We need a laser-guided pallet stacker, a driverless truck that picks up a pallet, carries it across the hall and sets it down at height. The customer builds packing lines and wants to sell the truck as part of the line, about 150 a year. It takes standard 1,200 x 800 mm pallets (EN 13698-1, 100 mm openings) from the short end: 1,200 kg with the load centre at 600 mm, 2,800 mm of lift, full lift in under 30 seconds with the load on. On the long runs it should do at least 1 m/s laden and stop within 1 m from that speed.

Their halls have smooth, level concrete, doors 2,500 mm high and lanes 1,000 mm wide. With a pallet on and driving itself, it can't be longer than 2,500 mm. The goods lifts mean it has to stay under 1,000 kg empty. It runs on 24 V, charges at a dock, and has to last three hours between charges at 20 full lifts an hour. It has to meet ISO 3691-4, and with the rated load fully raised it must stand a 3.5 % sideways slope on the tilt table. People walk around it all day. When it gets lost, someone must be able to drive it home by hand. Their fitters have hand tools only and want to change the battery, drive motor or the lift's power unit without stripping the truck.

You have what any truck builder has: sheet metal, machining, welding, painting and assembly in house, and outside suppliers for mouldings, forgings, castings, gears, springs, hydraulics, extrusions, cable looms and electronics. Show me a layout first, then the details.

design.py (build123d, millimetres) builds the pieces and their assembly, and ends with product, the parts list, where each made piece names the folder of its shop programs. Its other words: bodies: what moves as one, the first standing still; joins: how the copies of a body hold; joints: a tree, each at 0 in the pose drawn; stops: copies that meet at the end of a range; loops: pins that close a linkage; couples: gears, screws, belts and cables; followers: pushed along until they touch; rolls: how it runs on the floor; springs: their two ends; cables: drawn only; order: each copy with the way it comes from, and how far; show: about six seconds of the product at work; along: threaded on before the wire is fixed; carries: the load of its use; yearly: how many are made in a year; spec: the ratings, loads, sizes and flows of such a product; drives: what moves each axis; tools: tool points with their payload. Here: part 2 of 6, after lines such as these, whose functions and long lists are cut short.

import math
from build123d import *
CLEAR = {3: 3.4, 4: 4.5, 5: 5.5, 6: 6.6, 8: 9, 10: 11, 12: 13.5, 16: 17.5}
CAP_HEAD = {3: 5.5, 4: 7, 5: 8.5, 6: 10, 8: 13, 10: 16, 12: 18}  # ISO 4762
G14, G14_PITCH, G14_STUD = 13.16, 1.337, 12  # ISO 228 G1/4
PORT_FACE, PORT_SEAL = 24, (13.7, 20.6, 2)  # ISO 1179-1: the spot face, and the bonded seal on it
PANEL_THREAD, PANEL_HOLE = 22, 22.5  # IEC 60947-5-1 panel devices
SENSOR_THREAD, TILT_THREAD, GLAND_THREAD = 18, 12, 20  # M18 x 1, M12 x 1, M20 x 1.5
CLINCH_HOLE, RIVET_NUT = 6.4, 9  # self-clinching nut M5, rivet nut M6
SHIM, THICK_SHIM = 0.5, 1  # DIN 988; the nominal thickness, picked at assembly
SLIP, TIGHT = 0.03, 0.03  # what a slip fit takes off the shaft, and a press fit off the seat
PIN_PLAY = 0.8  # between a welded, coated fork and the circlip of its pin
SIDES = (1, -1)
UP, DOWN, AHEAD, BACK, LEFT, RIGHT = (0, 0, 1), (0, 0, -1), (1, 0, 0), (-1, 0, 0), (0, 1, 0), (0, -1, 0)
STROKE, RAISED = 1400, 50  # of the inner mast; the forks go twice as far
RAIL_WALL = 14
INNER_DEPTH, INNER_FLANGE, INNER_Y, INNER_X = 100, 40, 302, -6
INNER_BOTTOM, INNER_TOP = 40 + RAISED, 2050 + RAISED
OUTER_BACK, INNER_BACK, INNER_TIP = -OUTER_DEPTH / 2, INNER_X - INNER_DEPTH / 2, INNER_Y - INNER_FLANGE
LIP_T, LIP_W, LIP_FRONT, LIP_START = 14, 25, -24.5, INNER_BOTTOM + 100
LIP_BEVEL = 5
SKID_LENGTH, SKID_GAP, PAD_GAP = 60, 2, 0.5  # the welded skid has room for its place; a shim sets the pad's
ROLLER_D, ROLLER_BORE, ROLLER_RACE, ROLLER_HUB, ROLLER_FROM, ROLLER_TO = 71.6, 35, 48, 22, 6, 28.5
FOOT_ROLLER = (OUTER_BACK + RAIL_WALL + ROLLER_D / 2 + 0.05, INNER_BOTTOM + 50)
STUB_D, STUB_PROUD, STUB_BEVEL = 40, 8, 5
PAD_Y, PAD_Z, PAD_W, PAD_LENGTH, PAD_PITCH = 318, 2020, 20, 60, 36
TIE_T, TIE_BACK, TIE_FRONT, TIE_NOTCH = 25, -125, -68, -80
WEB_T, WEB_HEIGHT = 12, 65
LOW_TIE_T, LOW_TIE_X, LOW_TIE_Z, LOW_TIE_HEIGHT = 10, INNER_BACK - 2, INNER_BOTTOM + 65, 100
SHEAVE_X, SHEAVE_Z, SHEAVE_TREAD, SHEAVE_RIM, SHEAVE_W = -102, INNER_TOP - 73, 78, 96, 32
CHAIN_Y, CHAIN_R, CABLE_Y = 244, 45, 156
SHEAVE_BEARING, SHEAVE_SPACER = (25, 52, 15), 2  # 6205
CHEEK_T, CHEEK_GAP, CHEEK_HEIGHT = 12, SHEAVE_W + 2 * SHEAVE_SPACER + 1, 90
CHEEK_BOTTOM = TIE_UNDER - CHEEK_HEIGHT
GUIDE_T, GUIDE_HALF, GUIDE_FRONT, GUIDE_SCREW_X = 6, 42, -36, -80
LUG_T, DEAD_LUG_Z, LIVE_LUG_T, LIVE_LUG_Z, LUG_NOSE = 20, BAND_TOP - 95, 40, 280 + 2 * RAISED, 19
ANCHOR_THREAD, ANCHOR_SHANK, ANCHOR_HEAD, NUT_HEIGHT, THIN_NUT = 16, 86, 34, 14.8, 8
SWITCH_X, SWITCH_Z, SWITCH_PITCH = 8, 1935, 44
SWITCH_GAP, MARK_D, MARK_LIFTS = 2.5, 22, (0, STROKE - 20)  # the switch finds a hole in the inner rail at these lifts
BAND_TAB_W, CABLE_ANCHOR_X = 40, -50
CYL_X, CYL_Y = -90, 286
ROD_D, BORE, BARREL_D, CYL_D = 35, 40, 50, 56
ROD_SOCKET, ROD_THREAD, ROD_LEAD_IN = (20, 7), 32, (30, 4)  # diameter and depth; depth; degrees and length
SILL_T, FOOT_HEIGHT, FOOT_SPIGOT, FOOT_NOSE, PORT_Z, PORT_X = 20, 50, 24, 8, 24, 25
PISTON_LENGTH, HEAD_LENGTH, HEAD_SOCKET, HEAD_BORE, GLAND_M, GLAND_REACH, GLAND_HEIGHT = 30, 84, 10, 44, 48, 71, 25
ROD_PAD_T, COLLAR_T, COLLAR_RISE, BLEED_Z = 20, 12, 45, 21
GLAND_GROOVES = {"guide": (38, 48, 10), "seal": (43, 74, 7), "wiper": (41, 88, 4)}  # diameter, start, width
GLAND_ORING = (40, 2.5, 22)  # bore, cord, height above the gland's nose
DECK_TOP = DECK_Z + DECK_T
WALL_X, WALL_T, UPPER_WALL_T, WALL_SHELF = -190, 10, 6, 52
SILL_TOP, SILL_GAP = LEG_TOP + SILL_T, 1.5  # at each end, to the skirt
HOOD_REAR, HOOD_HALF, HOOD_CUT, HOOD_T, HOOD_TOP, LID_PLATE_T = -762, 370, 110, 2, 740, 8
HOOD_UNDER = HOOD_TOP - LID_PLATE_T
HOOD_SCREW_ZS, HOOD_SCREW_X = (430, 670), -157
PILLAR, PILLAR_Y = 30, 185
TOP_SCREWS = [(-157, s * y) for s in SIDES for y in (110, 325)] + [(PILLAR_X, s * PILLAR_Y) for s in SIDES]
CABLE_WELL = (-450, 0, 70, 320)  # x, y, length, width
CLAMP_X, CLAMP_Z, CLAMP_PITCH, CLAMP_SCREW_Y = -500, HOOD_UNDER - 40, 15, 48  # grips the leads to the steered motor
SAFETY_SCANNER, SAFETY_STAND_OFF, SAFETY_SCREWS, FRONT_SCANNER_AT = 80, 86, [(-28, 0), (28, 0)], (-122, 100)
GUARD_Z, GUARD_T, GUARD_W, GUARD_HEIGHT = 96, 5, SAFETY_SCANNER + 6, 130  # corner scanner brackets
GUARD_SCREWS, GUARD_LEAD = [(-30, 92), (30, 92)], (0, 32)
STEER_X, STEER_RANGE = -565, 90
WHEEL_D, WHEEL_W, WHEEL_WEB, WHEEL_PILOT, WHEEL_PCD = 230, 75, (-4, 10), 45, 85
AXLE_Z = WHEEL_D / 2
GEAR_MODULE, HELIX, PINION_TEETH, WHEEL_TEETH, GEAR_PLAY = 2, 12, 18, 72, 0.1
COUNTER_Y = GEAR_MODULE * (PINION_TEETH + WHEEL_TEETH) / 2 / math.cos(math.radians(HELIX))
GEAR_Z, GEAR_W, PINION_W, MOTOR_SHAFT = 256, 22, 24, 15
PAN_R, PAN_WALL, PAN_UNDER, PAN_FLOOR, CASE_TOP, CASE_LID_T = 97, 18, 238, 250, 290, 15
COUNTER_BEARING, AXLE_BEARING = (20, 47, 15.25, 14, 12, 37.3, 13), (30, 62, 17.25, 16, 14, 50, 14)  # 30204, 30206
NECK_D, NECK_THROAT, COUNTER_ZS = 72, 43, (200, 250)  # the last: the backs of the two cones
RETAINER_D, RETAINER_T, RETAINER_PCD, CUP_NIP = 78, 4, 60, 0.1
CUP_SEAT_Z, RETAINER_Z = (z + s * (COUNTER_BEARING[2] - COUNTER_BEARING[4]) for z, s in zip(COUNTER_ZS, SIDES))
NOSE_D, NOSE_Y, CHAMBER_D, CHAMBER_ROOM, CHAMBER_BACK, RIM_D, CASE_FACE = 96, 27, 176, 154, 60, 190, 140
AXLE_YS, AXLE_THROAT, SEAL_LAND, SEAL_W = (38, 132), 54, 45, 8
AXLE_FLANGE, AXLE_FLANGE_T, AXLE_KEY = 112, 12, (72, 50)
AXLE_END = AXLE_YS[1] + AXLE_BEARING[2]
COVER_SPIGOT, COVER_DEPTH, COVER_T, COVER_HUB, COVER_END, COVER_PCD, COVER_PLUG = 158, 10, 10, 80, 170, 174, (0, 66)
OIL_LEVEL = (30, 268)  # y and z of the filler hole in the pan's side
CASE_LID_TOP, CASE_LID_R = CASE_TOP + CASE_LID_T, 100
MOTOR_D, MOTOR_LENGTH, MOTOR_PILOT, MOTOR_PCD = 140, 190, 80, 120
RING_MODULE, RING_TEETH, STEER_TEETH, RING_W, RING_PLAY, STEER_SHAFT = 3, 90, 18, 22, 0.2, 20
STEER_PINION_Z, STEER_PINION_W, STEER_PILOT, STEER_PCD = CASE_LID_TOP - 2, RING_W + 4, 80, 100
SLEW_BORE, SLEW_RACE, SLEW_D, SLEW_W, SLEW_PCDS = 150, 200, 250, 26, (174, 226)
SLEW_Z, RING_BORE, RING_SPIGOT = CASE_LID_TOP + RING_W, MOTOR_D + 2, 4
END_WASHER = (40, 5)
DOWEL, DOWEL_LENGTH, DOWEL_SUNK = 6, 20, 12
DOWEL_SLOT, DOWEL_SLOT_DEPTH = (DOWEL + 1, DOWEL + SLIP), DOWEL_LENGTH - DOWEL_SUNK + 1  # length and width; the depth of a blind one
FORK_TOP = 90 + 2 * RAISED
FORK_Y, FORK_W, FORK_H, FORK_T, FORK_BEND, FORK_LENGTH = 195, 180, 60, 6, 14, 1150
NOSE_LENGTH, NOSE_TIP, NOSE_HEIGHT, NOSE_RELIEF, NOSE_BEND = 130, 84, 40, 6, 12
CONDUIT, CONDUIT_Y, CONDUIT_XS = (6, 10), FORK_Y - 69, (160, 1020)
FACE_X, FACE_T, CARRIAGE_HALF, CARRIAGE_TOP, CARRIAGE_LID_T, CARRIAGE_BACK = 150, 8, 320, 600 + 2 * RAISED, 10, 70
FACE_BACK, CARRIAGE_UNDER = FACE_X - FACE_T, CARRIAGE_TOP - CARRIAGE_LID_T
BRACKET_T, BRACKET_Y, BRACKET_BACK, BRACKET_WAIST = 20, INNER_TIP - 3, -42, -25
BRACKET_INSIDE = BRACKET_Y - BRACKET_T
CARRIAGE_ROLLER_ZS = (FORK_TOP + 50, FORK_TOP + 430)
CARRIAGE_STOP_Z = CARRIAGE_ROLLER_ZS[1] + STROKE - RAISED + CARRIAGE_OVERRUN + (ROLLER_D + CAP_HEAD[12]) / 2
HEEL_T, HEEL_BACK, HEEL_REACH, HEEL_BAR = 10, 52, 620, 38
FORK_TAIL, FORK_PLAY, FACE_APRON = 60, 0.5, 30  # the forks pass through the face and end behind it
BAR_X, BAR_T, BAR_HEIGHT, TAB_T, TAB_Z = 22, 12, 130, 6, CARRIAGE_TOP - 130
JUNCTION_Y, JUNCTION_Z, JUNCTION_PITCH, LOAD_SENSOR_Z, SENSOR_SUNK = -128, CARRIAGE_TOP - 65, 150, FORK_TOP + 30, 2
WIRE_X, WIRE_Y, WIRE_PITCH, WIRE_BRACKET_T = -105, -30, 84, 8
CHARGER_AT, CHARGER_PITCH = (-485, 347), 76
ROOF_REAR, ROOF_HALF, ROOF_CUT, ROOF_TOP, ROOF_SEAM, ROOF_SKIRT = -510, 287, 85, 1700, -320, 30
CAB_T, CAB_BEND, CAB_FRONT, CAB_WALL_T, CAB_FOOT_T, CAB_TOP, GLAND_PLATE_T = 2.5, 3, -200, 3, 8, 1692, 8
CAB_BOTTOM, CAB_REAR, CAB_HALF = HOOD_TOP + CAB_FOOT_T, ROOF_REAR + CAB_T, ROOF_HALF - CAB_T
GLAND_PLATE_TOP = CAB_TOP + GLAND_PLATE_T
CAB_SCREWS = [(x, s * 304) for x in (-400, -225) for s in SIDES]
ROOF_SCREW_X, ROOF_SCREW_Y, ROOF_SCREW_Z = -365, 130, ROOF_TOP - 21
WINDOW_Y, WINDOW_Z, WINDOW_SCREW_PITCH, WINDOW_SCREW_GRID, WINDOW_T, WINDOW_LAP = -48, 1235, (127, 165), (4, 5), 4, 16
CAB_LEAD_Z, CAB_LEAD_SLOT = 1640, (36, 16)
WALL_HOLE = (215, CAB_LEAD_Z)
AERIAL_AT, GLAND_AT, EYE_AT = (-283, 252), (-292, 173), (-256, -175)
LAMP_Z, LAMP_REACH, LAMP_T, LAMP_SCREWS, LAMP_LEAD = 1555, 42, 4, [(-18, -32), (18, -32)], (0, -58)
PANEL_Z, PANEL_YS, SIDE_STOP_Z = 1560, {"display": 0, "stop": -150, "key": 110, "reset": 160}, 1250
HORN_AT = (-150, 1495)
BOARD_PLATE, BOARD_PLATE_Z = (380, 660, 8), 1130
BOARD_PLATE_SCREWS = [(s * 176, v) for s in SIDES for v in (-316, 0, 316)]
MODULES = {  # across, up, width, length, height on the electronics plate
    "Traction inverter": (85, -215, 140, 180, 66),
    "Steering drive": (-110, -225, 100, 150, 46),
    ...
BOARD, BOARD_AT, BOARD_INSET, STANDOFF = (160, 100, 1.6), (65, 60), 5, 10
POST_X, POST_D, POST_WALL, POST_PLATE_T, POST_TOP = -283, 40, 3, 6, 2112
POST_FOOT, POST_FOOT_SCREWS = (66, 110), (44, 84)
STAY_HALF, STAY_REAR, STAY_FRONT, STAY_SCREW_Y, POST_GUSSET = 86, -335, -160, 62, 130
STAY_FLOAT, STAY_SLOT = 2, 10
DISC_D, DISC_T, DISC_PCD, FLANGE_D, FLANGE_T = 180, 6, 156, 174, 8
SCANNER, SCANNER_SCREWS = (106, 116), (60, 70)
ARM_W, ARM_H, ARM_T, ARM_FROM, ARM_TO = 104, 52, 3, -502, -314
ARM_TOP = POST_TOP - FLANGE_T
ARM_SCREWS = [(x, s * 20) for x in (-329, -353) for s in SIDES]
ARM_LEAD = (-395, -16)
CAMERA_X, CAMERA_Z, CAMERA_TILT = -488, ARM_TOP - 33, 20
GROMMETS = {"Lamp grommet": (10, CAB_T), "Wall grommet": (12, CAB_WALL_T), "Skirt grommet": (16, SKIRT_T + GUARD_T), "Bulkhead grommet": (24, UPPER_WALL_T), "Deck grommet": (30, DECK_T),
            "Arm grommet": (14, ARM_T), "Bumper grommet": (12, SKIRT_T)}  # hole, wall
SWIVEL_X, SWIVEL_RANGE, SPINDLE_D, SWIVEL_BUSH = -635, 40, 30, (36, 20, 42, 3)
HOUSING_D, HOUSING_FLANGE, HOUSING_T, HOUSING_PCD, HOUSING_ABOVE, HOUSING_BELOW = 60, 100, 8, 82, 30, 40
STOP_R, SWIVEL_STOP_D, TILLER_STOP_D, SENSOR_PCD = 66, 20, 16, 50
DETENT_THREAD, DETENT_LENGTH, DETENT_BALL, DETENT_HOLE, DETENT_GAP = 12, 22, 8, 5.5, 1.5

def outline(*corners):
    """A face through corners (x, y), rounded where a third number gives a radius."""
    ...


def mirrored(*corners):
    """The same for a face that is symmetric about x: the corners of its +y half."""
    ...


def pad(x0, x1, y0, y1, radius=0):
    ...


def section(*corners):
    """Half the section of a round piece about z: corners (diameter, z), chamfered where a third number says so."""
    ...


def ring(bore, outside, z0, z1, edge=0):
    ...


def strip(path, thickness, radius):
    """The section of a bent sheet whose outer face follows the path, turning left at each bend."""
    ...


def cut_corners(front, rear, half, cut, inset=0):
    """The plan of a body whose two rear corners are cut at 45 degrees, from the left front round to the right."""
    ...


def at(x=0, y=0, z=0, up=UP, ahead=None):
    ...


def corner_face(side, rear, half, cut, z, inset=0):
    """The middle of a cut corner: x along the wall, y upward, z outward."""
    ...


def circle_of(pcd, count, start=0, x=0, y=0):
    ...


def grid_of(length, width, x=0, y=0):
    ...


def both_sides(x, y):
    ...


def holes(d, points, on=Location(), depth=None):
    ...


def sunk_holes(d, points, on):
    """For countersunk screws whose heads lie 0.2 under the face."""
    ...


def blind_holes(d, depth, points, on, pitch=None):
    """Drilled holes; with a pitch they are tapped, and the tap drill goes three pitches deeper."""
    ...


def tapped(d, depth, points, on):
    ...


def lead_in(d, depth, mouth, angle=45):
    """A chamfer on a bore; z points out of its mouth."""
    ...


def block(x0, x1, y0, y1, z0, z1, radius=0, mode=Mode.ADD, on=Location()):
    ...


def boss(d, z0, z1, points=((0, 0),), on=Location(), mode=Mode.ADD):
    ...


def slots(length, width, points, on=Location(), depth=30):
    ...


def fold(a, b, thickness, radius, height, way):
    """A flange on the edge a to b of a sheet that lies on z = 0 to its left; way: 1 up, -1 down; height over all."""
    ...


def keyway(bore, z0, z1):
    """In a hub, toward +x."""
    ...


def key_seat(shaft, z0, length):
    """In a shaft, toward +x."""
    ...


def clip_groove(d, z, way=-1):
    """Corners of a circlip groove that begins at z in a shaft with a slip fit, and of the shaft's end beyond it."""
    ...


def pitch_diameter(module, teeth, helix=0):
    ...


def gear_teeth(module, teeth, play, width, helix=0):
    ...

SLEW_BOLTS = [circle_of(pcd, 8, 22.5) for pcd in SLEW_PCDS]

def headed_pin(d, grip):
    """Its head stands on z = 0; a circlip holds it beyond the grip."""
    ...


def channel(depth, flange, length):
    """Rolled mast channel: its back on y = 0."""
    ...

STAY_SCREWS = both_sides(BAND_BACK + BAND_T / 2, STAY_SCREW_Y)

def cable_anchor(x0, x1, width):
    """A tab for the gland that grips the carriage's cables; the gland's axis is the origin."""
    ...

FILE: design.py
def make_pad_shim():
    """Picked at assembly, so that the wear pad stands 0.5 off the lip"""
    with BuildPart() as part:
        extrude(pad(-PAD_W / 2, PAD_W / 2, -PAD_LENGTH / 2, PAD_LENGTH / 2, 2), THICK_SHIM)
        holes(CLEAR[6], both_sides(0, PAD_PITCH / 2))
    return part.part


# ================================================================ inner mast
def inner_rail(side):
    with BuildPart() as part:
        channel(INNER_DEPTH, INNER_FLANGE, INNER_TOP - INNER_BOTTOM)
        holes(STUB_D, [(side * (INNER_X - FOOT_ROLLER[0]), FOOT_ROLLER[1] - INNER_BOTTOM)], at(up=RIGHT), 20)
        holes(12, [(0, CARRIAGE_STOP_Z - INNER_BOTTOM)], at(up=RIGHT), 20)  # the screw's head stops the carriage's upper roller
        if side > 0:
            holes(MARK_D, [(INNER_X - SWITCH_X, SWITCH_Z + RAISED - lift - INNER_BOTTOM) for lift in MARK_LIFTS], at(up=RIGHT), 20)
    return part.part


def make_left_inner_rail():
    return inner_rail(1)


def make_right_inner_rail():
    return inner_rail(-1)


def make_rail_lip():
    """The track of the outer mast's top roller. Its welds fill the two bevels flush, clear of roller and wear pad."""
    with BuildPart() as part:
        block(-LIP_T / 2, LIP_T / 2, 0, LIP_W, 0, INNER_TOP - LIP_START)
        chamfer(part.edges().filter_by(Axis.Z).group_by(Axis.Y)[0], LIP_BEVEL)
    return part.part


def make_rail_skid():
    with BuildPart() as part:
        block(-LIP_W / 2, LIP_W / 2, -LIP_W / 2, LIP_W / 2, 0, SKID_LENGTH)
    return part.part


def make_top_tie():
    """Notched for the chains, and at each end for the key to the rod's screw."""
    chain = CHAIN_Y - CHEEK_GAP / 2
    with BuildPart() as part:
        extrude(mirrored((TIE_FRONT, chain), (TIE_NOTCH, chain, 8), (TIE_NOTCH, INNER_TIP, 12), (INNER_BACK, INNER_TIP), (INNER_BACK, INNER_Y), (TIE_BACK, INNER_Y, 4)), TIE_T)
        for s in SIDES:
            slots(60, 22, [(0, 0)], at(CYL_X, s * (CYL_Y + 20), 0, ahead=LEFT))
    return part.part


def make_tie_web():
    outside = CHEEK_GAP / 2 + CHEEK_T
    with BuildPart() as part:
        extrude(pad(outside - CHAIN_Y, CABLE_Y - outside, -WEB_HEIGHT, 0), WEB_T)
    return part.part


def make_lower_tie():
    """Butts between the rails' rear flanges, well clear of the cylinders."""
    with BuildPart() as part:
        extrude(pad(-INNER_TIP, INNER_TIP, 0, LOW_TIE_HEIGHT), LOW_TIE_T)
    return part.part


def make_sheave_cheek():
    with BuildPart() as part:
        extrude(outline((TIE_BACK, 0, 12), (INNER_BACK, 0), (INNER_BACK, CHEEK_HEIGHT), (TIE_BACK, CHEEK_HEIGHT)), CHEEK_T)
        holes(SHEAVE_BEARING[0], [(SHEAVE_X, SHEAVE_Z - CHEEK_BOTTOM)])
        tapped(5, 12, [(0, 0)], at(GUIDE_SCREW_X, 0, CHEEK_T / 2, RIGHT))
    return part.part


def make_rod_pad():
    with BuildPart() as part:
        extrude(outline((TIE_BACK + 8, INNER_TIP), (INNER_BACK, INNER_TIP), (INNER_BACK, INNER_Y), (OUTER_BACK - 5, INNER_Y), (OUTER_BACK - 12, CYL_Y + 22), (TIE_BACK + 8, CYL_Y + 22, 15)), ROD_PAD_T)
        holes(CLEAR[12], [(CYL_X, CYL_Y)])
    return part.part


def stub(length, bevel):
    """Its base fills a drilled hole under z = 0."""
    with BuildPart() as part:
        revolve(section((0, -length), (STUB_D - 0.1, -length, bevel), (STUB_D - 0.1, 0), (ROLLER_BORE - SLIP, 0), *clip_groove(ROLLER_BORE, ROLLER_HUB + 0.1, 1)))
    return part.part


def make_roller_stub():
    """Goes right through the carriage's bracket, and is fillet-welded all round behind it. 13 kN bend its journal with 53 MPa."""
    return stub(BRACKET_T + STUB_PROUD, 1)


def make_foot_roller_stub():
    """Its weld fills the bevel flush with the rail's web."""
    return stub(RAIL_WALL, STUB_BEVEL)


def make_sheave():
    half, seat, rib = SHEAVE_W / 2, SHEAVE_BEARING[1] - 0.02, SHEAVE_SPACER / 2
    with BuildPart() as part:
        revolve(section((seat, -half, 0.5), (SHEAVE_RIM, -half, 0.5), (SHEAVE_RIM, 3 - half), (SHEAVE_TREAD, 3 - half), (SHEAVE_TREAD, half - 3), (SHEAVE_RIM, half - 3),
                        (SHEAVE_RIM, half, 0.5), (seat, half, 0.5), (seat, rib), (46, rib), (46, -rib), (seat, -rib)))
    return part.part


def spacer(bore, outside, length, edge=0.3):
    with BuildPart() as part:
        revolve(ring(bore, outside, 0, length, edge))
    return part.part


def make_sheave_spacer():
    return spacer(SHEAVE_BEARING[0] + 0.2, 32, SHEAVE_SPACER, 0)


SHEAVE_PIN_GRIP = CHEEK_GAP + 2 * CHEEK_T + PIN_PLAY


def make_sheave_pin():
    return headed_pin(SHEAVE_BEARING[0], SHEAVE_PIN_GRIP)


GUIDE_SCREWS = both_sides(GUIDE_SCREW_X, (CHEEK_GAP + CHEEK_T) / 2)


def make_cable_guide():
    """A hoop that keeps the carriage's cables on their pulley."""
    back = GUIDE_SCREW_X - 12
    with BuildPart() as part:
        extrude(mirrored((GUIDE_FRONT, GUIDE_HALF, GUIDE_HALF - 2), (back, GUIDE_HALF, 4), (back, CHEEK_GAP / 2 - 1), (GUIDE_SCREW_X + 10, CHEEK_GAP / 2 - 1),
                         (GUIDE_SCREW_X + 14, 26), (GUIDE_FRONT - 10, 26, 16)), GUIDE_T)
        holes(CLEAR[5], GUIDE_SCREWS)
    return part.part


# ================================================================ single-acting lift cylinders
BARREL_Z = SILL_TOP + FOOT_HEIGHT
PISTON_Z = BARREL_Z + FOOT_NOSE + RAISED
GLAND_Z = BARREL_Z + FOOT_NOSE + PISTON_LENGTH + STROKE
HEAD_Z = GLAND_Z + GLAND_REACH - HEAD_LENGTH
ROD_TOP = CHEEK_BOTTOM - ROD_PAD_T
ROD_LENGTH = ROD_TOP - PISTON_Z - PISTON_LENGTH
GLAND_NOSE, GLAND_RELIEF = 40, 14


def make_cylinder_foot():
    top, bottom = FOOT_HEIGHT + FOOT_NOSE, 1 - SILL_T
    with BuildPart() as part:
        revolve(section((0, bottom), (FOOT_SPIGOT - 0.4, bottom, 1), (FOOT_SPIGOT - 0.4, 0), (CYL_D, 0, 1), (CYL_D, FOOT_HEIGHT, 1), (BORE - 0.2, FOOT_HEIGHT), (BORE - 0.2, top, 1),
                        (28, top), (28, top - 4), (16, top - 4), (16, PORT_Z - 5), (0, PORT_Z - 9.8)))
        tapped(12, 18, [(0, 0)], at(z=bottom, up=DOWN))
        port = at(PORT_X, 0, PORT_Z, AHEAD)
        boss(PORT_FACE, 0, CYL_D / 2 - PORT_X, on=port, mode=Mode.SUBTRACT)
        holes(G14, [(0, 0)], port, G14_STUD + 1)  # G1/4
        holes(G14 - G14_PITCH, [(0, 0)], port, PORT_X)
    return part.part


def make_cylinder_barrel():
    """Honed tube."""
    return spacer(BORE, BARREL_D, HEAD_Z + HEAD_SOCKET - BARREL_Z, 0)


HEAD_THREAD = (HEAD_LENGTH - GLAND_REACH + GLAND_NOSE + 3, HEAD_LENGTH)


def make_cylinder_head():
    start = HEAD_THREAD[0]
    with BuildPart() as part:
        revolve(section((BARREL_D + 0.2, 0, 0.5), (CYL_D, 0, 0.5), (CYL_D, HEAD_LENGTH, 0.5), (GLAND_M, HEAD_LENGTH), (GLAND_M, start), (GLAND_M + 0.6, start), (GLAND_M + 0.6, start - 4),
                        (HEAD_BORE, start - 4, 0.8), (HEAD_BORE, HEAD_SOCKET), (BARREL_D + 0.2, HEAD_SOCKET)))  # M48 x 1.5
        holes(6, [(0, 0)], at(CYL_D / 2, 0, BLEED_Z, AHEAD), 10)  # for the bleed valve
    return part.part


GLAND_THREAD_Z = (GLAND_NOSE + 2, GLAND_REACH - 4)
ORING_GROOVE = 3.3


def make_gland():
    """Its nose is relieved, so that air rises to the bleed valve."""
    nose, bore, top = HEAD_BORE - 0.08, ROD_D + 0.15, GLAND_REACH + GLAND_HEIGHT
    groove, (low, high) = GLAND_ORING[0], (GLAND_ORING[2] + s * ORING_GROOVE / 2 for s in (-1, 1))
    start, end = GLAND_THREAD_Z
    with BuildPart() as part:
        revolve(section((bore, 0, 0.5), (HEAD_BORE - 2, 0, 0.5), (HEAD_BORE - 2, GLAND_RELIEF), (nose, GLAND_RELIEF + 2), (nose, low), (groove, low), (groove, high), (nose, high), (nose, start), (GLAND_M, start, 1), (GLAND_M, end), (GLAND_M - 2.4, end),
                        (GLAND_M - 2.4, GLAND_REACH), (CYL_D, GLAND_REACH), (CYL_D, top, 1), (bore, top, 0.5)))  # M48 x 1.5
        for d, z, width in GLAND_GROOVES.values():
            boss(d, z, z + width, mode=Mode.SUBTRACT)
        blind_holes(4, 6, circle_of(GLAND_M + 0.5, 2), Pos(0, 0, top))  # for the pin spanner
    return part.part


def make_rod():
    """Hardened, chromed bar. The gland's seals go on over the cone at its top; the reamed socket in its foot centres the piston."""
    angle, length = ROD_LEAD_IN
    tip = ROD_D - 2 * length * math.tan(math.radians(angle))
    with BuildPart() as part:
        revolve(section((0, 0), (ROD_D, 0), (ROD_D, ROD_LENGTH - length), (tip, ROD_LENGTH), (0, ROD_LENGTH)))
        blind_holes(*ROD_SOCKET, [(0, 0)], at(up=DOWN))
        for end in (at(up=DOWN), Pos(0, 0, ROD_LENGTH)):
            tapped(12, ROD_THREAD, [(0, 0)], end)
    return part.part


PISTON_RECESS = 13


def make_piston():
    """Guides the rod and ends its stroke; the oil passes through four holes, so the rod's area lifts."""
    spigot, top = ROD_SOCKET[0] - SLIP, PISTON_LENGTH + ROD_SOCKET[1] - 2
    with BuildPart() as part:
        revolve(section((20, 0), (BORE - 0.2, 0, 1), (BORE - 0.2, PISTON_LENGTH, 0.3), (spigot, PISTON_LENGTH), (spigot, top, 0.8), (CLEAR[12], top), (CLEAR[12], PISTON_RECESS), (20, PISTON_RECESS)))
        holes(3, circle_of(ROD_D - 0.5, 4, 45))
    return part.part


# ================================================================ carriage and forks
def make_roller_bracket():
    low, high = CARRIAGE_ROLLER_ZS
    bottom = FORK_TOP + 5
    with BuildPart() as part:
        extrude(outline((BRACKET_BACK, bottom, 20), (FACE_BACK, bottom), (FACE_BACK, CARRIAGE_UNDER), (BRACKET_BACK, CARRIAGE_UNDER, 20), (BRACKET_BACK, high - 40, 20), (BRACKET_WAIST, high - 70, 20),
                        (BRACKET_WAIST, low + 70, 20), (BRACKET_BACK, low + 40, 20)), BRACKET_T)
        holes(STUB_D, [(INNER_X, z) for z in CARRIAGE_ROLLER_ZS])
        slots(260, 70, [(0, 0)], at(62, (low + high) / 2 - 10, 0, ahead=LEFT))
    return part.part


def make_carriage_face():
    """Straddles the forks, and is welded round their shoulders."""
    half = FORK_W / 2 + FORK_PLAY
    with BuildPart() as part:
        extrude(pad(-CARRIAGE_HALF, CARRIAGE_HALF, FORK_TOP - FACE_APRON, CARRIAGE_UNDER), FACE_T)
        for s in SIDES:
            block(-half, half, -FORK_H, 0, 0, FACE_T, FORK_BEND + FORK_T, Mode.SUBTRACT, Pos(s * FORK_Y, FORK_TOP))
        holes(SENSOR_THREAD, [(0, LOAD_SENSOR_Z)])
    return part.part


def make_carriage_top():
    with BuildPart() as part:
        extrude(mirrored((FACE_X, CARRIAGE_HALF, 4), (CARRIAGE_BACK, CARRIAGE_HALF, 4), (CARRIAGE_BACK, BRACKET_Y), (BAR_X, BRACKET_Y)), CARRIAGE_LID_T)
    return part.part


def make_fork_heel():
    """An L that carries the fork's flange up into the carriage."""
    bottom, back = FORK_TOP - FORK_H, HEEL_BACK
    with BuildPart() as part:
        extrude(outline((back, bottom, 20), (HEEL_REACH, bottom), (HEEL_REACH, bottom + 15), (HEEL_REACH - 200, bottom + HEEL_BAR), (FACE_BACK, bottom + HEEL_BAR),
                        (FACE_BACK, CARRIAGE_UNDER), (FACE_BACK - 36, CARRIAGE_UNDER), (back, FORK_TOP + 100)), HEEL_T)
    return part.part


JUNCTION_SCREWS = [(JUNCTION_Y + s * JUNCTION_PITCH / 2, JUNCTION_Z) for s in SIDES]
BRACKET_SCREWS = [(BAR_X + BAR_T / 2, WIRE_Y + s * 12) for s in SIDES]


def make_upper_bar():
    with BuildPart() as part:
        extrude(pad(-BRACKET_INSIDE, BRACKET_INSIDE, CARRIAGE_UNDER - BAR_HEIGHT, CARRIAGE_UNDER), BAR_T)
        holes(5, JUNCTION_SCREWS)
        tapped(6, 14, [(y, x - BAR_X) for x, y in BRACKET_SCREWS], at(0, CARRIAGE_UNDER - BAR_HEIGHT, 0, RIGHT))
    return part.part


def make_wire_bracket():
    """Hooks the draw wire to the carriage, so that the forks' own height is read; bolted on once the carriage is in the mast."""
    with BuildPart() as part:
        extrude(Pos(0, WIRE_Y) * mirrored((BAR_X + BAR_T + 6, 24, 6), (BAR_X - 6, 24, 6), (WIRE_X - 12, 12, 10)), WIRE_BRACKET_T)
        holes(CLEAR[6], BRACKET_SCREWS)
        holes(6, [(WIRE_X, WIRE_Y)])
    return part.part


def make_lower_bar():
    with BuildPart() as part:
        extrude(pad(BAR_X - 20, HEEL_BACK, -BRACKET_INSIDE, BRACKET_INSIDE), BAR_T)
    return part.part


def make_carriage_anchor_lug():
    """Deep enough for its welded root to outlast the chain; rounded to pass the cylinder. The anchor's hole is the origin."""
    half = BRACKET_Y - CHAIN_Y
    with BuildPart() as part:
        extrude(mirrored((BRACKET_WAIST - SHEAVE_X - CHAIN_R, half), (-LUG_NOSE, half, 14)), LIVE_LUG_T)
        holes(CLEAR[ANCHOR_THREAD], [(0, 0)])
    return part.part


def make_cable_tab():
    return cable_anchor(-16, BAR_X - CABLE_ANCHOR_X, CHEEK_GAP - 2)


FORK_END = FORK_LENGTH + FACE_T
NOSE_START, NOSE_HALF = FORK_END - NOSE_LENGTH, FORK_W / 2 - FORK_BEND - FORK_T - 1
NOSE_PLAN = (NOSE_TIP / 2 - 4, FORK_W / 2, 6.35 - NOSE_LENGTH)  # half widths at the tip and at the root; the root's x


def make_fork():
    """A channel, open underneath, that nests over the leg; its top runs on as a tapered tip.

    Behind the carriage's face its top runs back between the two heels and its flanges outside them, all welded to the heels along their length.
    """
    half = FORK_W / 2
    tongue = half - FORK_T - HEEL_T - FORK_PLAY
    with BuildPart() as part:
        extrude(Plane.YZ * strip([(half, -FORK_H), (half, 0), (-half, 0), (-half, -FORK_H)], FORK_T, FORK_BEND), NOSE_START, dir=AHEAD)
        extrude(mirrored((FORK_END, NOSE_TIP / 2, 22), (NOSE_START + NOSE_RELIEF, half), (NOSE_START + NOSE_RELIEF, NOSE_HALF), (NOSE_START, NOSE_HALF)), -FORK_T)
        extrude(mirrored((0, NOSE_HALF), (-NOSE_RELIEF, NOSE_HALF), (-NOSE_RELIEF, tongue), (-FORK_TAIL, tongue)), -FORK_T)
        for y in (-half, half - FORK_T):
            block(-FORK_TAIL, 0, y, y + FORK_T, -FORK_H, NOSE_HALF - half)
    return part.part


def make_fork_nose():
    """Widens to the channel's full width and butts on its flanges, so that a pallet finds no shoulder."""
    tip, root, back = NOSE_PLAN
    with BuildPart() as part:
        extrude(strip([(back, -root), (0, -tip), (0, tip), (back, root)], FORK_T, NOSE_BEND), NOSE_HEIGHT)
        holes(SENSOR_THREAD, [(0, NOSE_HEIGHT / 2)], at(up=AHEAD), 10)
    return part.part


def make_fork_conduit():
    """Keeps the tip sensor's lead off the leg and the pallet."""
    return spacer(*CONDUIT, CONDUIT_XS[1] - CONDUIT_XS[0], 0)


# ================================================================ drive unit: 4:1 helical and 6:1 spiral bevel stage, in oil
AXLE = at(z=AXLE_Z, up=LEFT)  # along the wheel shaft: z is the distance from the wheel's middle
COUNTER = Pos(0, COUNTER_Y)
WALL_R = PAN_R - PAN_WALL / 2
LID_SCREWS = [(WALL_R * math.cos(math.radians(a)), y + s * WALL_R * math.sin(math.radians(a))) for y, s in ((0, -1), (COUNTER_Y, 1)) for a in range(0, 181, 45)]
LID_DOWELS = [(s * WALL_R, COUNTER_Y - 30) for s in SIDES]
RING_DOWELS = circle_of(SLEW_PCDS[0], 4, 45)[:2]
RETAINER_SCREWS = circle_of(RETAINER_PCD, 4, 45)
COVER_SCREWS = circle_of(COVER_PCD, 8, 22.5)
MOTOR_SCREWS = circle_of(MOTOR_PCD, 4, 45)
WHEEL_BOLTS = circle_of(WHEEL_PCD, 5, 36)
SPOT_FACE, SPOT_FACE_Z = RETAINER_D + 4, RETAINER_Z - CUP_NIP  # the upper cup stands proud, so the retainer clamps it
CASE_LEAD_INS = {"nose": 1, "cover": 2, "neck": 1}
FILLER = at(-PAN_R, *OIL_LEVEL, BACK)


def stadium(radius):
    """Round the motor's and the countershaft's axes."""
    with BuildSketch(mode=Mode.PRIVATE) as face:
        with Locations((0, COUNTER_Y / 2)):
            SlotCenterToCenter(COUNTER_Y, 2 * radius, rotation=90)
    return face.sketch


def keeled(low, high, keel, ridge):
    """A band from low to high that swells by keel and ridge toward the parting, x = 0."""
    reach = PAN_R + 5
    return outline((0, low - keel), (reach, low), (reach, high), (0, high + ridge), (-reach, high), (-reach, low))


def case_outside(stock=0):
    """Parted on x = 0; stock lies on the faces that are machined, with their draft."""
    lean = stock * 0.9
    with BuildPart(mode=Mode.PRIVATE) as chamber:
        revolve(AXLE * section((0, NOSE_Y - 10), (NOSE_D, NOSE_Y - 10), (NOSE_D, NOSE_Y), (NOSE_D + 4, CHAMBER_BACK - 16), (NOSE_D + 12, CHAMBER_BACK - 13), (CHAMBER_D - 12, CHAMBER_BACK - 9), (CHAMBER_D, CHAMBER_BACK - 2),
                               (CHAMBER_D, CASE_FACE - 34), (RIM_D, CASE_FACE - 24), (RIM_D, CASE_FACE + 10), (0, CASE_FACE + 10)), Axis((0, 0, AXLE_Z), LEFT))
        extrude(keeled(NOSE_Y - stock, CASE_FACE + stock, lean, lean), 300, both=True, mode=Mode.INTERSECT)
    with BuildPart() as part:
        extrude(Pos(0, 0, PAN_UNDER - 10) * stadium(PAN_R), CASE_TOP - PAN_UNDER + 30)
        extrude(Plane.XZ * keeled(PAN_UNDER + 3, CASE_TOP + stock, 3, lean), 300, both=True, mode=Mode.INTERSECT)
        boss(NECK_D, AXLE_Z + 50, PAN_FLOOR, on=COUNTER)
        add(chamber.part)
        fillet([edge for edge in part.edges() if all(abs(math.hypot((edge @ t).X, (edge @ t).Y - COUNTER_Y) - NECK_D / 2) < 0.01 for t in (0, 0.3, 1)) and (edge @ 0.5).Z > PAN_UNDER - 1], 5)
    return part.part


def case_room(prints=0):
    """The cored pan and crown chamber."""
    with BuildPart() as part:
        extrude(Pos(0, 0, PAN_FLOOR) * stadium(PAN_R - PAN_WALL), CASE_TOP - PAN_FLOOR + prints)
        boss(CHAMBER_ROOM, CHAMBER_BACK, CASE_FACE + prints, on=AXLE)
        fillet(part.faces().filter_by(Axis.Z).sort_by(Axis.Z)[0].edges(), 4)
        fillet(part.faces().filter_by(Axis.Y).sort_by(Axis.Y)[0].edges(), 5)
    return part.part


def make_gear_case():
    top = Pos(0, 0, CASE_TOP)
    with BuildPart() as part:
        add(case_outside())
        add(case_room(), mode=Mode.SUBTRACT)
        boss(AXLE_BEARING[1] - TIGHT, NOSE_Y, AXLE_YS[0] + AXLE_BEARING[2], on=AXLE, mode=Mode.SUBTRACT)
        boss(AXLE_THROAT, NOSE_Y, CHAMBER_BACK, on=AXLE, mode=Mode.SUBTRACT)
        boss(COVER_SPIGOT, CASE_FACE - COVER_DEPTH - 1, CASE_FACE, on=AXLE, mode=Mode.SUBTRACT)
        boss(NECK_THROAT, AXLE_Z + 50, PAN_FLOOR, on=COUNTER, mode=Mode.SUBTRACT)
        boss(COUNTER_BEARING[1], CUP_SEAT_Z, PAN_FLOOR, on=COUNTER, mode=Mode.SUBTRACT)
        boss(SPOT_FACE, SPOT_FACE_Z, PAN_FLOOR, on=COUNTER, mode=Mode.SUBTRACT)
        lead_in(AXLE_BEARING[1] - TIGHT, CASE_LEAD_INS["nose"], at(0, NOSE_Y, AXLE_Z, RIGHT), 30)
        lead_in(COVER_SPIGOT, CASE_LEAD_INS["cover"], AXLE * Pos(0, 0, CASE_FACE), 30)
        lead_in(COUNTER_BEARING[1], CASE_LEAD_INS["neck"], COUNTER * Pos(0, 0, SPOT_FACE_Z), 30)
        tapped(5, 12, RETAINER_SCREWS, COUNTER * Pos(0, 0, SPOT_FACE_Z))
        tapped(8, 18, LID_SCREWS, top)
        blind_holes(DOWEL, DOWEL_SUNK + 2, LID_DOWELS, top)
        tapped(6, 14, COVER_SCREWS, AXLE * Pos(0, 0, CASE_FACE))
        holes(G14, [(0, 0)], FILLER, PAN_WALL + 2)  # Rp 1/4
    return part.part


LID_REAMED, LID_SLOTS = [LID_DOWELS[0], RING_DOWELS[0]], {LID_DOWELS[1]: CASE_LID_T, RING_DOWELS[1]: DOWEL_SLOT_DEPTH}  # a slot's place and depth


def case_lid_blank():
    with BuildPart() as part:
        extrude(stadium(CASE_LID_R), CASE_LID_T)
        holes(MOTOR_PILOT, [(0, 0)])
        lead_in(MOTOR_PILOT, 0.5, Pos(0, 0, CASE_LID_T))
        holes(8, SLEW_BOLTS[0])
        sunk_holes(8, LID_SCREWS, Pos(0, 0, CASE_LID_T))
        holes(6, MOTOR_SCREWS)
    return part.part


def make_case_lid():
    """Carries the motor, the ring gear and the slewing bearing. Of each pair of dowels one stands in a reamed hole, the other in a slot that points at it."""
    # Liquid sealant, which is not drawn, seals it to the pan, round the motor's pilot and in the threads
    with BuildPart() as part:
        add(case_lid_blank())
        holes(DOWEL, LID_REAMED)
        for place, depth in LID_SLOTS.items():
            slots(*DOWEL_SLOT, [place], Pos(0, 0, CASE_LID_T), depth)
    return part.part


COVER_ORING = (154, 2.5, CASE_FACE - COVER_DEPTH / 2)


def make_case_cover():
    spigot, inside, outside = COVER_SPIGOT - 0.12, CASE_FACE - COVER_DEPTH, CASE_FACE + COVER_T
    groove, (low, high) = COVER_ORING[0], (COVER_ORING[2] + s * ORING_GROOVE / 2 for s in (-1, 1))
    with BuildPart() as part:
        revolve(section((AXLE_THROAT, inside - 3), (COVER_HUB, inside - 3, 1), (COVER_HUB, inside), (spigot, inside, 1), (spigot, low), (groove, low), (groove, high), (spigot, high), (spigot, CASE_FACE),
                        (RIM_D, CASE_FACE), (RIM_D, outside, 1), (COVER_HUB, outside), (COVER_HUB, COVER_END, 1), (AXLE_BEARING[1] - TIGHT, COVER_END, 1), (AXLE_BEARING[1] - TIGHT, AXLE_YS[1]), (AXLE_THROAT, AXLE_YS[1])))
        holes(CLEAR[6], COVER_SCREWS)
        holes(G14, [COVER_PLUG])  # G1/4, the drain
    return part.part


def make_wheel_shaft():
    inside, seat = WHEEL_WEB[1], AXLE_BEARING[0] + 0.01
    with BuildPart() as part:
        revolve(section((0, WHEEL_WEB[0] + 2), (WHEEL_PILOT - 0.05, WHEEL_WEB[0] + 2, 1), (WHEEL_PILOT - 0.05, inside), (AXLE_FLANGE, inside, 0.5), (AXLE_FLANGE, inside + AXLE_FLANGE_T, 0.5),
                        (SEAL_LAND, inside + AXLE_FLANGE_T), (SEAL_LAND, AXLE_YS[0], 1.5), (seat, AXLE_YS[0]), (seat, AXLE_END - 1, 1), (0, AXLE_END - 1)))
        holes(10, WHEEL_BOLTS)
        tapped(12, 24, [(0, 0)], Pos(0, 0, AXLE_END - 1))
        key_seat(AXLE_BEARING[0], *AXLE_KEY)
    return part.part


def make_end_washer():
    return spacer(CLEAR[12], *END_WASHER, 0)


def make_bearing_retainer():
    with BuildPart() as part:
        revolve(ring(NECK_THROAT, RETAINER_D, 0, RETAINER_T))
        holes(CLEAR[5], RETAINER_SCREWS)
    return part.part


CONE_FRONTS, CUP_BACKS = ([z + s * COUNTER_BEARING[k] for z, s in zip(COUNTER_ZS, SIDES)] for k in (3, 2))


def make_cone_spacer():
    return spacer(COUNTER_BEARING[0] + 0.2, 26, CONE_FRONTS[1] - CONE_FRONTS[0] - SHIM)


def make_cup_spacer():
    return spacer(41, COUNTER_BEARING[1] - 0.2, CUP_BACKS[1] - CUP_BACKS[0])


def gear_blank(module, teeth, bore, width, helix=0, hub=0):
    tip = pitch_diameter(module, teeth, helix) + 2 * module
    below = [(bore, -hub, 0.5), (28, -hub, 0.5), (28, 0)] if hub else [(bore, 0, 0.5)]
    with BuildPart() as part:
        revolve(section(*below, (tip, 0), (tip, width), (bore, width, 0.5)))
    return part.part


def gear(module, teeth, bore, width, play, helix=0, hub=0):
    with BuildPart() as part:
        gear_teeth(module, teeth, play, width, helix)
        if hub:
            revolve(section((0, -hub), (28, -hub, 0.5), (28, 0), (0, 0)))
        revolve(section((0, -hub), (bore + 1, -hub), (bore, 0.5 - hub), (bore, width - 0.5), (bore + 1, width), (0, width)), mode=Mode.SUBTRACT)
        keyway(bore, -hub, width)
    return part.part


GEARS = {
    "motor pinion": dict(module=GEAR_MODULE, teeth=PINION_TEETH, bore=MOTOR_SHAFT, width=PINION_W, play=GEAR_PLAY, helix=HELIX),
    "helical wheel": dict(module=GEAR_MODULE, teeth=WHEEL_TEETH, bore=COUNTER_BEARING[0], width=GEAR_W, play=GEAR_PLAY, helix=-HELIX, hub=GEAR_Z - COUNTER_ZS[1]),
    "steering pinion": dict(module=RING_MODULE, teeth=STEER_TEETH, bore=STEER_SHAFT, width=STEER_PINION_W, play=RING_PLAY),
}


def make_motor_pinion():
    return gear(**GEARS["motor pinion"])


def make_helical_wheel():
    return gear(**GEARS["helical wheel"])


def ring_gear_blank():
    """Its spigot centres it in the slewing bearing."""
    tip, spigot, top = RING_MODULE * (RING_TEETH + 2), SLEW_BORE - 0.05, RING_W + RING_SPIGOT
    return turned((RING_BORE, 0, 0.5), (tip, 0), (tip, RING_W), (spigot, RING_W, 0.6), (spigot, top, 0.5), (RING_BORE, top, 1))


def make_ring_gear():
    spigot, top = SLEW_BORE - 0.05, RING_W + RING_SPIGOT
    with BuildPart() as part:
        gear_teeth(RING_MODULE, RING_TEETH, RING_PLAY, RING_W)
        revolve(section((0, RING_W), (spigot + 1.2, RING_W), (spigot, RING_W + 0.6), (spigot, top, 0.5), (0, top)))
        holes(RING_BORE, [(0, 0)])
        lead_in(RING_BORE, 1, Pos(0, 0, top))
        lead_in(RING_BORE, 0.5, at(up=DOWN))
        holes(CLEAR[8], SLEW_BOLTS[0])
        holes(DOWEL, RING_DOWELS)
    return part.part


def make_steering_pinion():
    return gear(**GEARS["steering pinion"])


# ================================================================ hood and control cabinet
SWIVEL_SCREWS = circle_of(HOUSING_PCD, 4, 45)
SWIVEL_STOP_ANGLE = 180 - SWIVEL_RANGE - 2 * math.degrees(math.asin((SWIVEL_STOP_D + CAP_HEAD[8]) / 4 / STOP_R))
SWIVEL_STOPS = both_sides(STOP_R * math.cos(math.radians(SWIVEL_STOP_ANGLE)), STOP_R * math.sin(math.radians(SWIVEL_STOP_ANGLE)))
CHARGER_SCREWS = [(s * CHARGER_PITCH / 2, 0) for s in SIDES]
CLAMP_SCREWS = both_sides(0, CLAMP_SCREW_Y)

HOOD_SCREWS = [at(HOOD_SCREW_X, s * HOOD_HALF, z, (0, s, 0)) for s in SIDES for z in HOOD_SCREW_ZS] + [at(HOOD_REAR, s * PILLAR_Y, z, BACK) for s in SIDES for z in HOOD_SCREW_ZS]
ROOF_SCREWS = [at(ROOF_SCREW_X, s * ROOF_HALF, ROOF_SCREW_Z, (0, s, 0)) for s in SIDES] + [at(ROOF_REAR, s * ROOF_SCREW_Y, ROOF_SCREW_Z, BACK) for s in SIDES]
LAMP_FACES = [corner_face(s, ROOF_REAR, ROOF_HALF, ROOF_CUT, LAMP_Z, CAB_T) for s in SIDES]
SIDE_STOPS = [corner_face(s, ROOF_REAR, ROOF_HALF, ROOF_CUT, SIDE_STOP_Z, CAB_T) for s in SIDES]
PANEL = {name: at(CAB_REAR, y, PANEL_Z, BACK, RIGHT) for name, y in PANEL_YS.items()} | {"horn": at(CAB_REAR, *HORN_AT, BACK)}
PLATE = at(CAB_REAR + CAB_T, 0, BOARD_PLATE_Z, AHEAD)  # the electronics plate's back: x across, y up
WINDOW_SIZE = [pitch * (count - 1) for pitch, count in zip(WINDOW_SCREW_PITCH, WINDOW_SCREW_GRID)]
WINDOW_SCREWS = [(i * WINDOW_SCREW_PITCH[0] - WINDOW_SIZE[0] / 2, j * WINDOW_SCREW_PITCH[1] - WINDOW_SIZE[1] / 2) for i in range(WINDOW_SCREW_GRID[0]) for j in range(WINDOW_SCREW_GRID[1])
                 if i in (0, WINDOW_SCREW_GRID[0] - 1) or j in (0, WINDOW_SCREW_GRID[1] - 1)]
BOARD_HOLES = [hole for k in (-1, 0, 1) for hole in both_sides(k * (BOARD[0] / 2 - BOARD_INSET), BOARD[1] / 2 - BOARD_INSET)]


def module_holes(name):
    _, _, width, length, _ = MODULES[name]
    return grid_of(width - 16, length - 14) if width * length > 12000 else [(s * (width / 2 - 8) * (width > 60), s * (length / 2 - 7)) for s in SIDES]


MODULE_SCREWS = [(MODULES[name][0] + x, MODULES[name][1] + y) for name in MODULES for x, y in module_holes(name)]


def cable_well(thickness):
    x, y, length, width = CABLE_WELL
    block(x - length / 2, x + length / 2, y - width / 2, y + width / 2, 0, thickness, 25, Mode.SUBTRACT)


def make_top_plate():
    _, side, rear = cut_corners(0, HOOD_REAR, HOOD_HALF, HOOD_CUT)[:3]
    swivel = Pos(SWIVEL_X, 0)
    with BuildPart() as part:
        extrude(mirrored((WALL_X + WALL_SHELF, HOOD_HALF, 12), (*side, 6), (*rear, 6)), LID_PLATE_T)
        cable_well(LID_PLATE_T)
        holes(7.5, TOP_SCREWS)  # wide, for the chassis's tolerances
        holes(8, CAB_SCREWS)
        holes(HOUSING_D + 0.5, [(0, 0)], swivel)
        holes(6, SWIVEL_SCREWS, swivel)
        holes(8, SWIVEL_STOPS, swivel)
        holes(DETENT_HOLE, [(-STOP_R, 0)], swivel)
        holes(5, CHARGER_SCREWS, Pos(*CHARGER_AT))
        slots(44, 22, [CHARGER_AT])
        holes(5, CLAMP_SCREWS, Pos(CLAMP_X, 0))
    return part.part


def make_hood():
    """Comes off to the rear, for the battery, the power pack and the motors."""
    with BuildPart() as part:
        extrude(Pos(0, 0, DECK_TOP + 1) * strip(cut_corners(WALL_X + WALL_SHELF - 2, HOOD_REAR, HOOD_HALF, HOOD_CUT), HOOD_T, 4), HOOD_UNDER - DECK_TOP - 2)
        for place in HOOD_SCREWS:
            holes(8, [(0, 0)], place, 5)  # wide, for the chassis's tolerances
        for s in SIDES:  # vents
            slots(150, 8, [(STEER_X + 40, z) for z in range(550, 660, 20)], at(0, s * HOOD_HALF, 0, RIGHT), 5)
        slots(260, 8, [(0, z) for z in range(420, 490, 20)], at(HOOD_REAR, 0, 0, AHEAD), 5)
    return part.part


def make_cabinet_foot():
    _, side, rear = cut_corners(0, ROOF_REAR, ROOF_HALF, ROOF_CUT, -4)[:3]
    half = CAB_SCREWS[0][1] + 14
    with BuildPart() as part:
        extrude(mirrored((CAB_FRONT + 7, half, 10), (side[0], half, 10), side, (*rear, 10)), CAB_FOOT_T)
        cable_well(CAB_FOOT_T)
        block(-390, -240, -240, 240, 0, CAB_FOOT_T, 25, Mode.SUBTRACT)
        holes(CLEAR[8], CAB_SCREWS)
    return part.part


def make_cabinet_shell():
    with BuildPart() as part:
        extrude(Pos(0, 0, CAB_BOTTOM) * strip(cut_corners(CAB_FRONT, ROOF_REAR, ROOF_HALF, ROOF_CUT, CAB_T), CAB_T, CAB_BEND), CAB_TOP - CAB_BOTTOM)
        for place in ROOF_SCREWS:
            holes(CLINCH_HOLE, [(0, 0)], place, 8)
        for place in [*PANEL.values(), *SIDE_STOPS]:
            holes(PANEL_HOLE, [(0, 0)], place, 5)
        for face in LAMP_FACES:
            holes(CLINCH_HOLE, LAMP_SCREWS, face, 5)
            holes(GROMMETS["Lamp grommet"][0], [LAMP_LEAD], face, 5)
        holes(CLEAR[6], BOARD_PLATE_SCREWS, PLATE, 5)
        for s in SIDES:  # vents
            slots(110, 6, [(-320, z + k * 16) for z in (820, 1480) for k in range(5)], at(0, s * CAB_HALF, 0, RIGHT), 5)
    return part.part


def make_cabinet_wall():
    """Faces the mast, with the opening behind the clear guard."""
    half, window = CAB_HALF - CAB_T, Pos(WINDOW_Y, WINDOW_Z)
    w, h = (size / 2 - WINDOW_LAP for size in WINDOW_SIZE)
    with BuildPart() as part:
        extrude(pad(-half, half, CAB_BOTTOM, CAB_TOP), CAB_WALL_T)
        block(-w, w, -h, h, 0, CAB_WALL_T, 20, Mode.SUBTRACT, window)
        holes(CLINCH_HOLE, WINDOW_SCREWS, window)
        slots(*CAB_LEAD_SLOT, [(CABLE_Y, CAB_LEAD_Z)])
        holes(GROMMETS["Wall grommet"][0], [WALL_HOLE])
    return part.part


def make_clear_guard():
    w, h = (size / 2 + WINDOW_LAP for size in WINDOW_SIZE)
    with BuildPart() as part:
        extrude(pad(-w, w, -h, h, 12), WINDOW_T)
        holes(6.5, WINDOW_SCREWS)  # room for the sheet to grow
    return part.part


POST_SCREWS = grid_of(*POST_FOOT_SCREWS)


def make_gland_plate():
    with BuildPart() as part:
        extrude(pad(ROOF_SEAM + 1, CAB_FRONT + 3, -ROOF_HALF, ROOF_HALF, 3), GLAND_PLATE_T)
        holes(PANEL_HOLE, both_sides(*AERIAL_AT))
        holes(GLAND_THREAD, both_sides(*GLAND_AT))
        holes(8, [EYE_AT])
        holes(6, POST_SCREWS, Pos(POST_X, 0))
    return part.part


def make_roof():
    plan = cut_corners(ROOF_SEAM - 1, ROOF_REAR, ROOF_HALF, ROOF_CUT, CAB_T + CAB_BEND)
    with BuildPart() as part:
        extrude(outline(*plan), CAB_T)
        for a, b in zip(plan, plan[1:]):
            fold(a, b, CAB_T, CAB_BEND, ROOF_SKIRT, -1)
        for place in ROOF_SCREWS:
            holes(6.5, [(0, 0)], Pos(0, 0, CAB_T - ROOF_TOP) * place, 5)
    return part.part


def make_electronics_plate():
    """Lies on the cabinet's back wall, which takes the drives' heat."""
    width, length, thickness = BOARD_PLATE
    with BuildPart() as part:
        extrude(pad(-width / 2, width / 2, -length / 2, length / 2, 8), thickness)
        holes(6, BOARD_PLATE_SCREWS)
        holes(5, MODULE_SCREWS)
        holes(3, BOARD_HOLES, Pos(*BOARD_AT))
    return part.part


def make_io_board():
    """Switches the pump and charge contactors, lowering valve, horn and lamps, and reads the switches; on the CAN bus."""
    length, width, thickness = BOARD
    with BuildPart() as part:
        extrude(pad(-length / 2, length / 2, -width / 2, width / 2), thickness)
        holes(3.2, BOARD_HOLES)
    return part.part


WALL_SECTION = Plane((0, 0, 0), x_dir=UP, z_dir=BACK)  # for a bracket on a wall: x out of the wall, y up


def make_lamp_bracket():
    with BuildPart() as part:
        extrude(WALL_SECTION * strip([(LAMP_REACH + 28, 0), (0, 0), (0, -46)], LAMP_T, LAMP_T), 28, both=True)
        fillet(part.edges().filter_by(Axis.Y).group_by(Axis.Z)[-1], 26)
        holes(CLEAR[5], LAMP_SCREWS, depth=5)
        holes(PANEL_HOLE, [(0, 0)], at(z=LAMP_REACH, up=LEFT), 5)
    return part.part


def make_scanner_guard():
    """A shelf and a roof, which hold a safety scanner outside the skirt's lines: it sees along the rear and along its whole side."""
    reach = SAFETY_STAND_OFF + GUARD_W / 2
    with BuildPart() as part:
        extrude(WALL_SECTION * strip([(reach, GUARD_HEIGHT), (0, GUARD_HEIGHT), (0, 0), (reach, 0)], GUARD_T, GUARD_T), GUARD_W / 2, both=True)
        fillet(part.edges().filter_by(Axis.Y).group_by(Axis.Z)[-1], GUARD_W / 2 - 1)
        holes(CLEAR[6], GUARD_SCREWS, depth=6)
        holes(GROMMETS["Skirt grommet"][0], [GUARD_LEAD], depth=6)
        holes(CLEAR[5], SAFETY_SCREWS, at(z=SAFETY_STAND_OFF, up=LEFT), 6)
    return part.part


# ================================================================ scanner post and camera arm
POST_BOTTOM = GLAND_PLATE_TOP + POST_PLATE_T
DISC_SCREWS = circle_of(DISC_PCD, 6, 30)
NAV_SCREWS = grid_of(*SCANNER_SCREWS)


def make_post_foot():
    length, width = POST_FOOT
    with BuildPart() as part:
        extrude(pad(-length / 2, length / 2, -width / 2, width / 2, 8), POST_PLATE_T)
        holes(CLEAR[6], POST_SCREWS)
        holes(10, [(0, 0)])  # vent
    return part.part


def make_post():
    return spacer(POST_D - 2 * POST_WALL, POST_D, ARM_TOP - POST_BOTTOM, 0)


def make_post_stay():
    """Steadies the post sideways. It floats on two shoulder screws, which slide in open slots as the load bends the mast forward."""
    with BuildPart() as part:
        extrude(pad(STAY_REAR, STAY_FRONT, -STAY_HALF, STAY_HALF, 8), POST_PLATE_T)
        holes(POST_D + 0.2, [(POST_X, 0)])
        slots(40, STAY_SLOT, STAY_SCREWS, Pos(10, 0))
    return part.part


def make_post_gusset():
    reach = STAY_FRONT - 6 - POST_X - POST_D / 2
    with BuildPart() as part:
        extrude(outline((0, 8), (8, 0), (reach, 0), (reach, 8), (8, POST_GUSSET), (0, POST_GUSSET)), POST_PLATE_T)
    return part.part


def make_post_flange():
    with BuildPart() as part:
        boss(FLANGE_D, 0, FLANGE_T)
        holes(5, DISC_SCREWS)
        holes(12, NAV_SCREWS)
        holes(6, ARM_SCREWS, Pos(-POST_X, 0))
    return part.part


def make_scanner_plate():
    with BuildPart() as part:
        boss(DISC_D, 0, DISC_T)
        holes(CLEAR[5], DISC_SCREWS + NAV_SCREWS)
    return part.part


def make_camera_arm():
    half = ARM_W / 2
    with BuildPart() as part:
        extrude(Plane.YZ.offset(ARM_FROM) * strip([(half, -ARM_H), (half, 0), (-half, 0), (-half, -ARM_H)], ARM_T, 3), ARM_TO - ARM_FROM, dir=AHEAD)
        slots(10, CLEAR[6], ARM_SCREWS, depth=5)
        holes(CLEAR[6], [(CAMERA_X, CAMERA_Z - ARM_TOP)], at(up=RIGHT))
        holes(GROMMETS["Arm grommet"][0], [ARM_LEAD], depth=5)
    return part.part


# ================================================================ tiller
SENSOR_SCREWS = circle_of(SENSOR_PCD + 1, 2, 90)
SPINDLE_CLIP = HOOD_TOP - HOUSING_BELOW - SWIVEL_BUSH[3] - 0.2
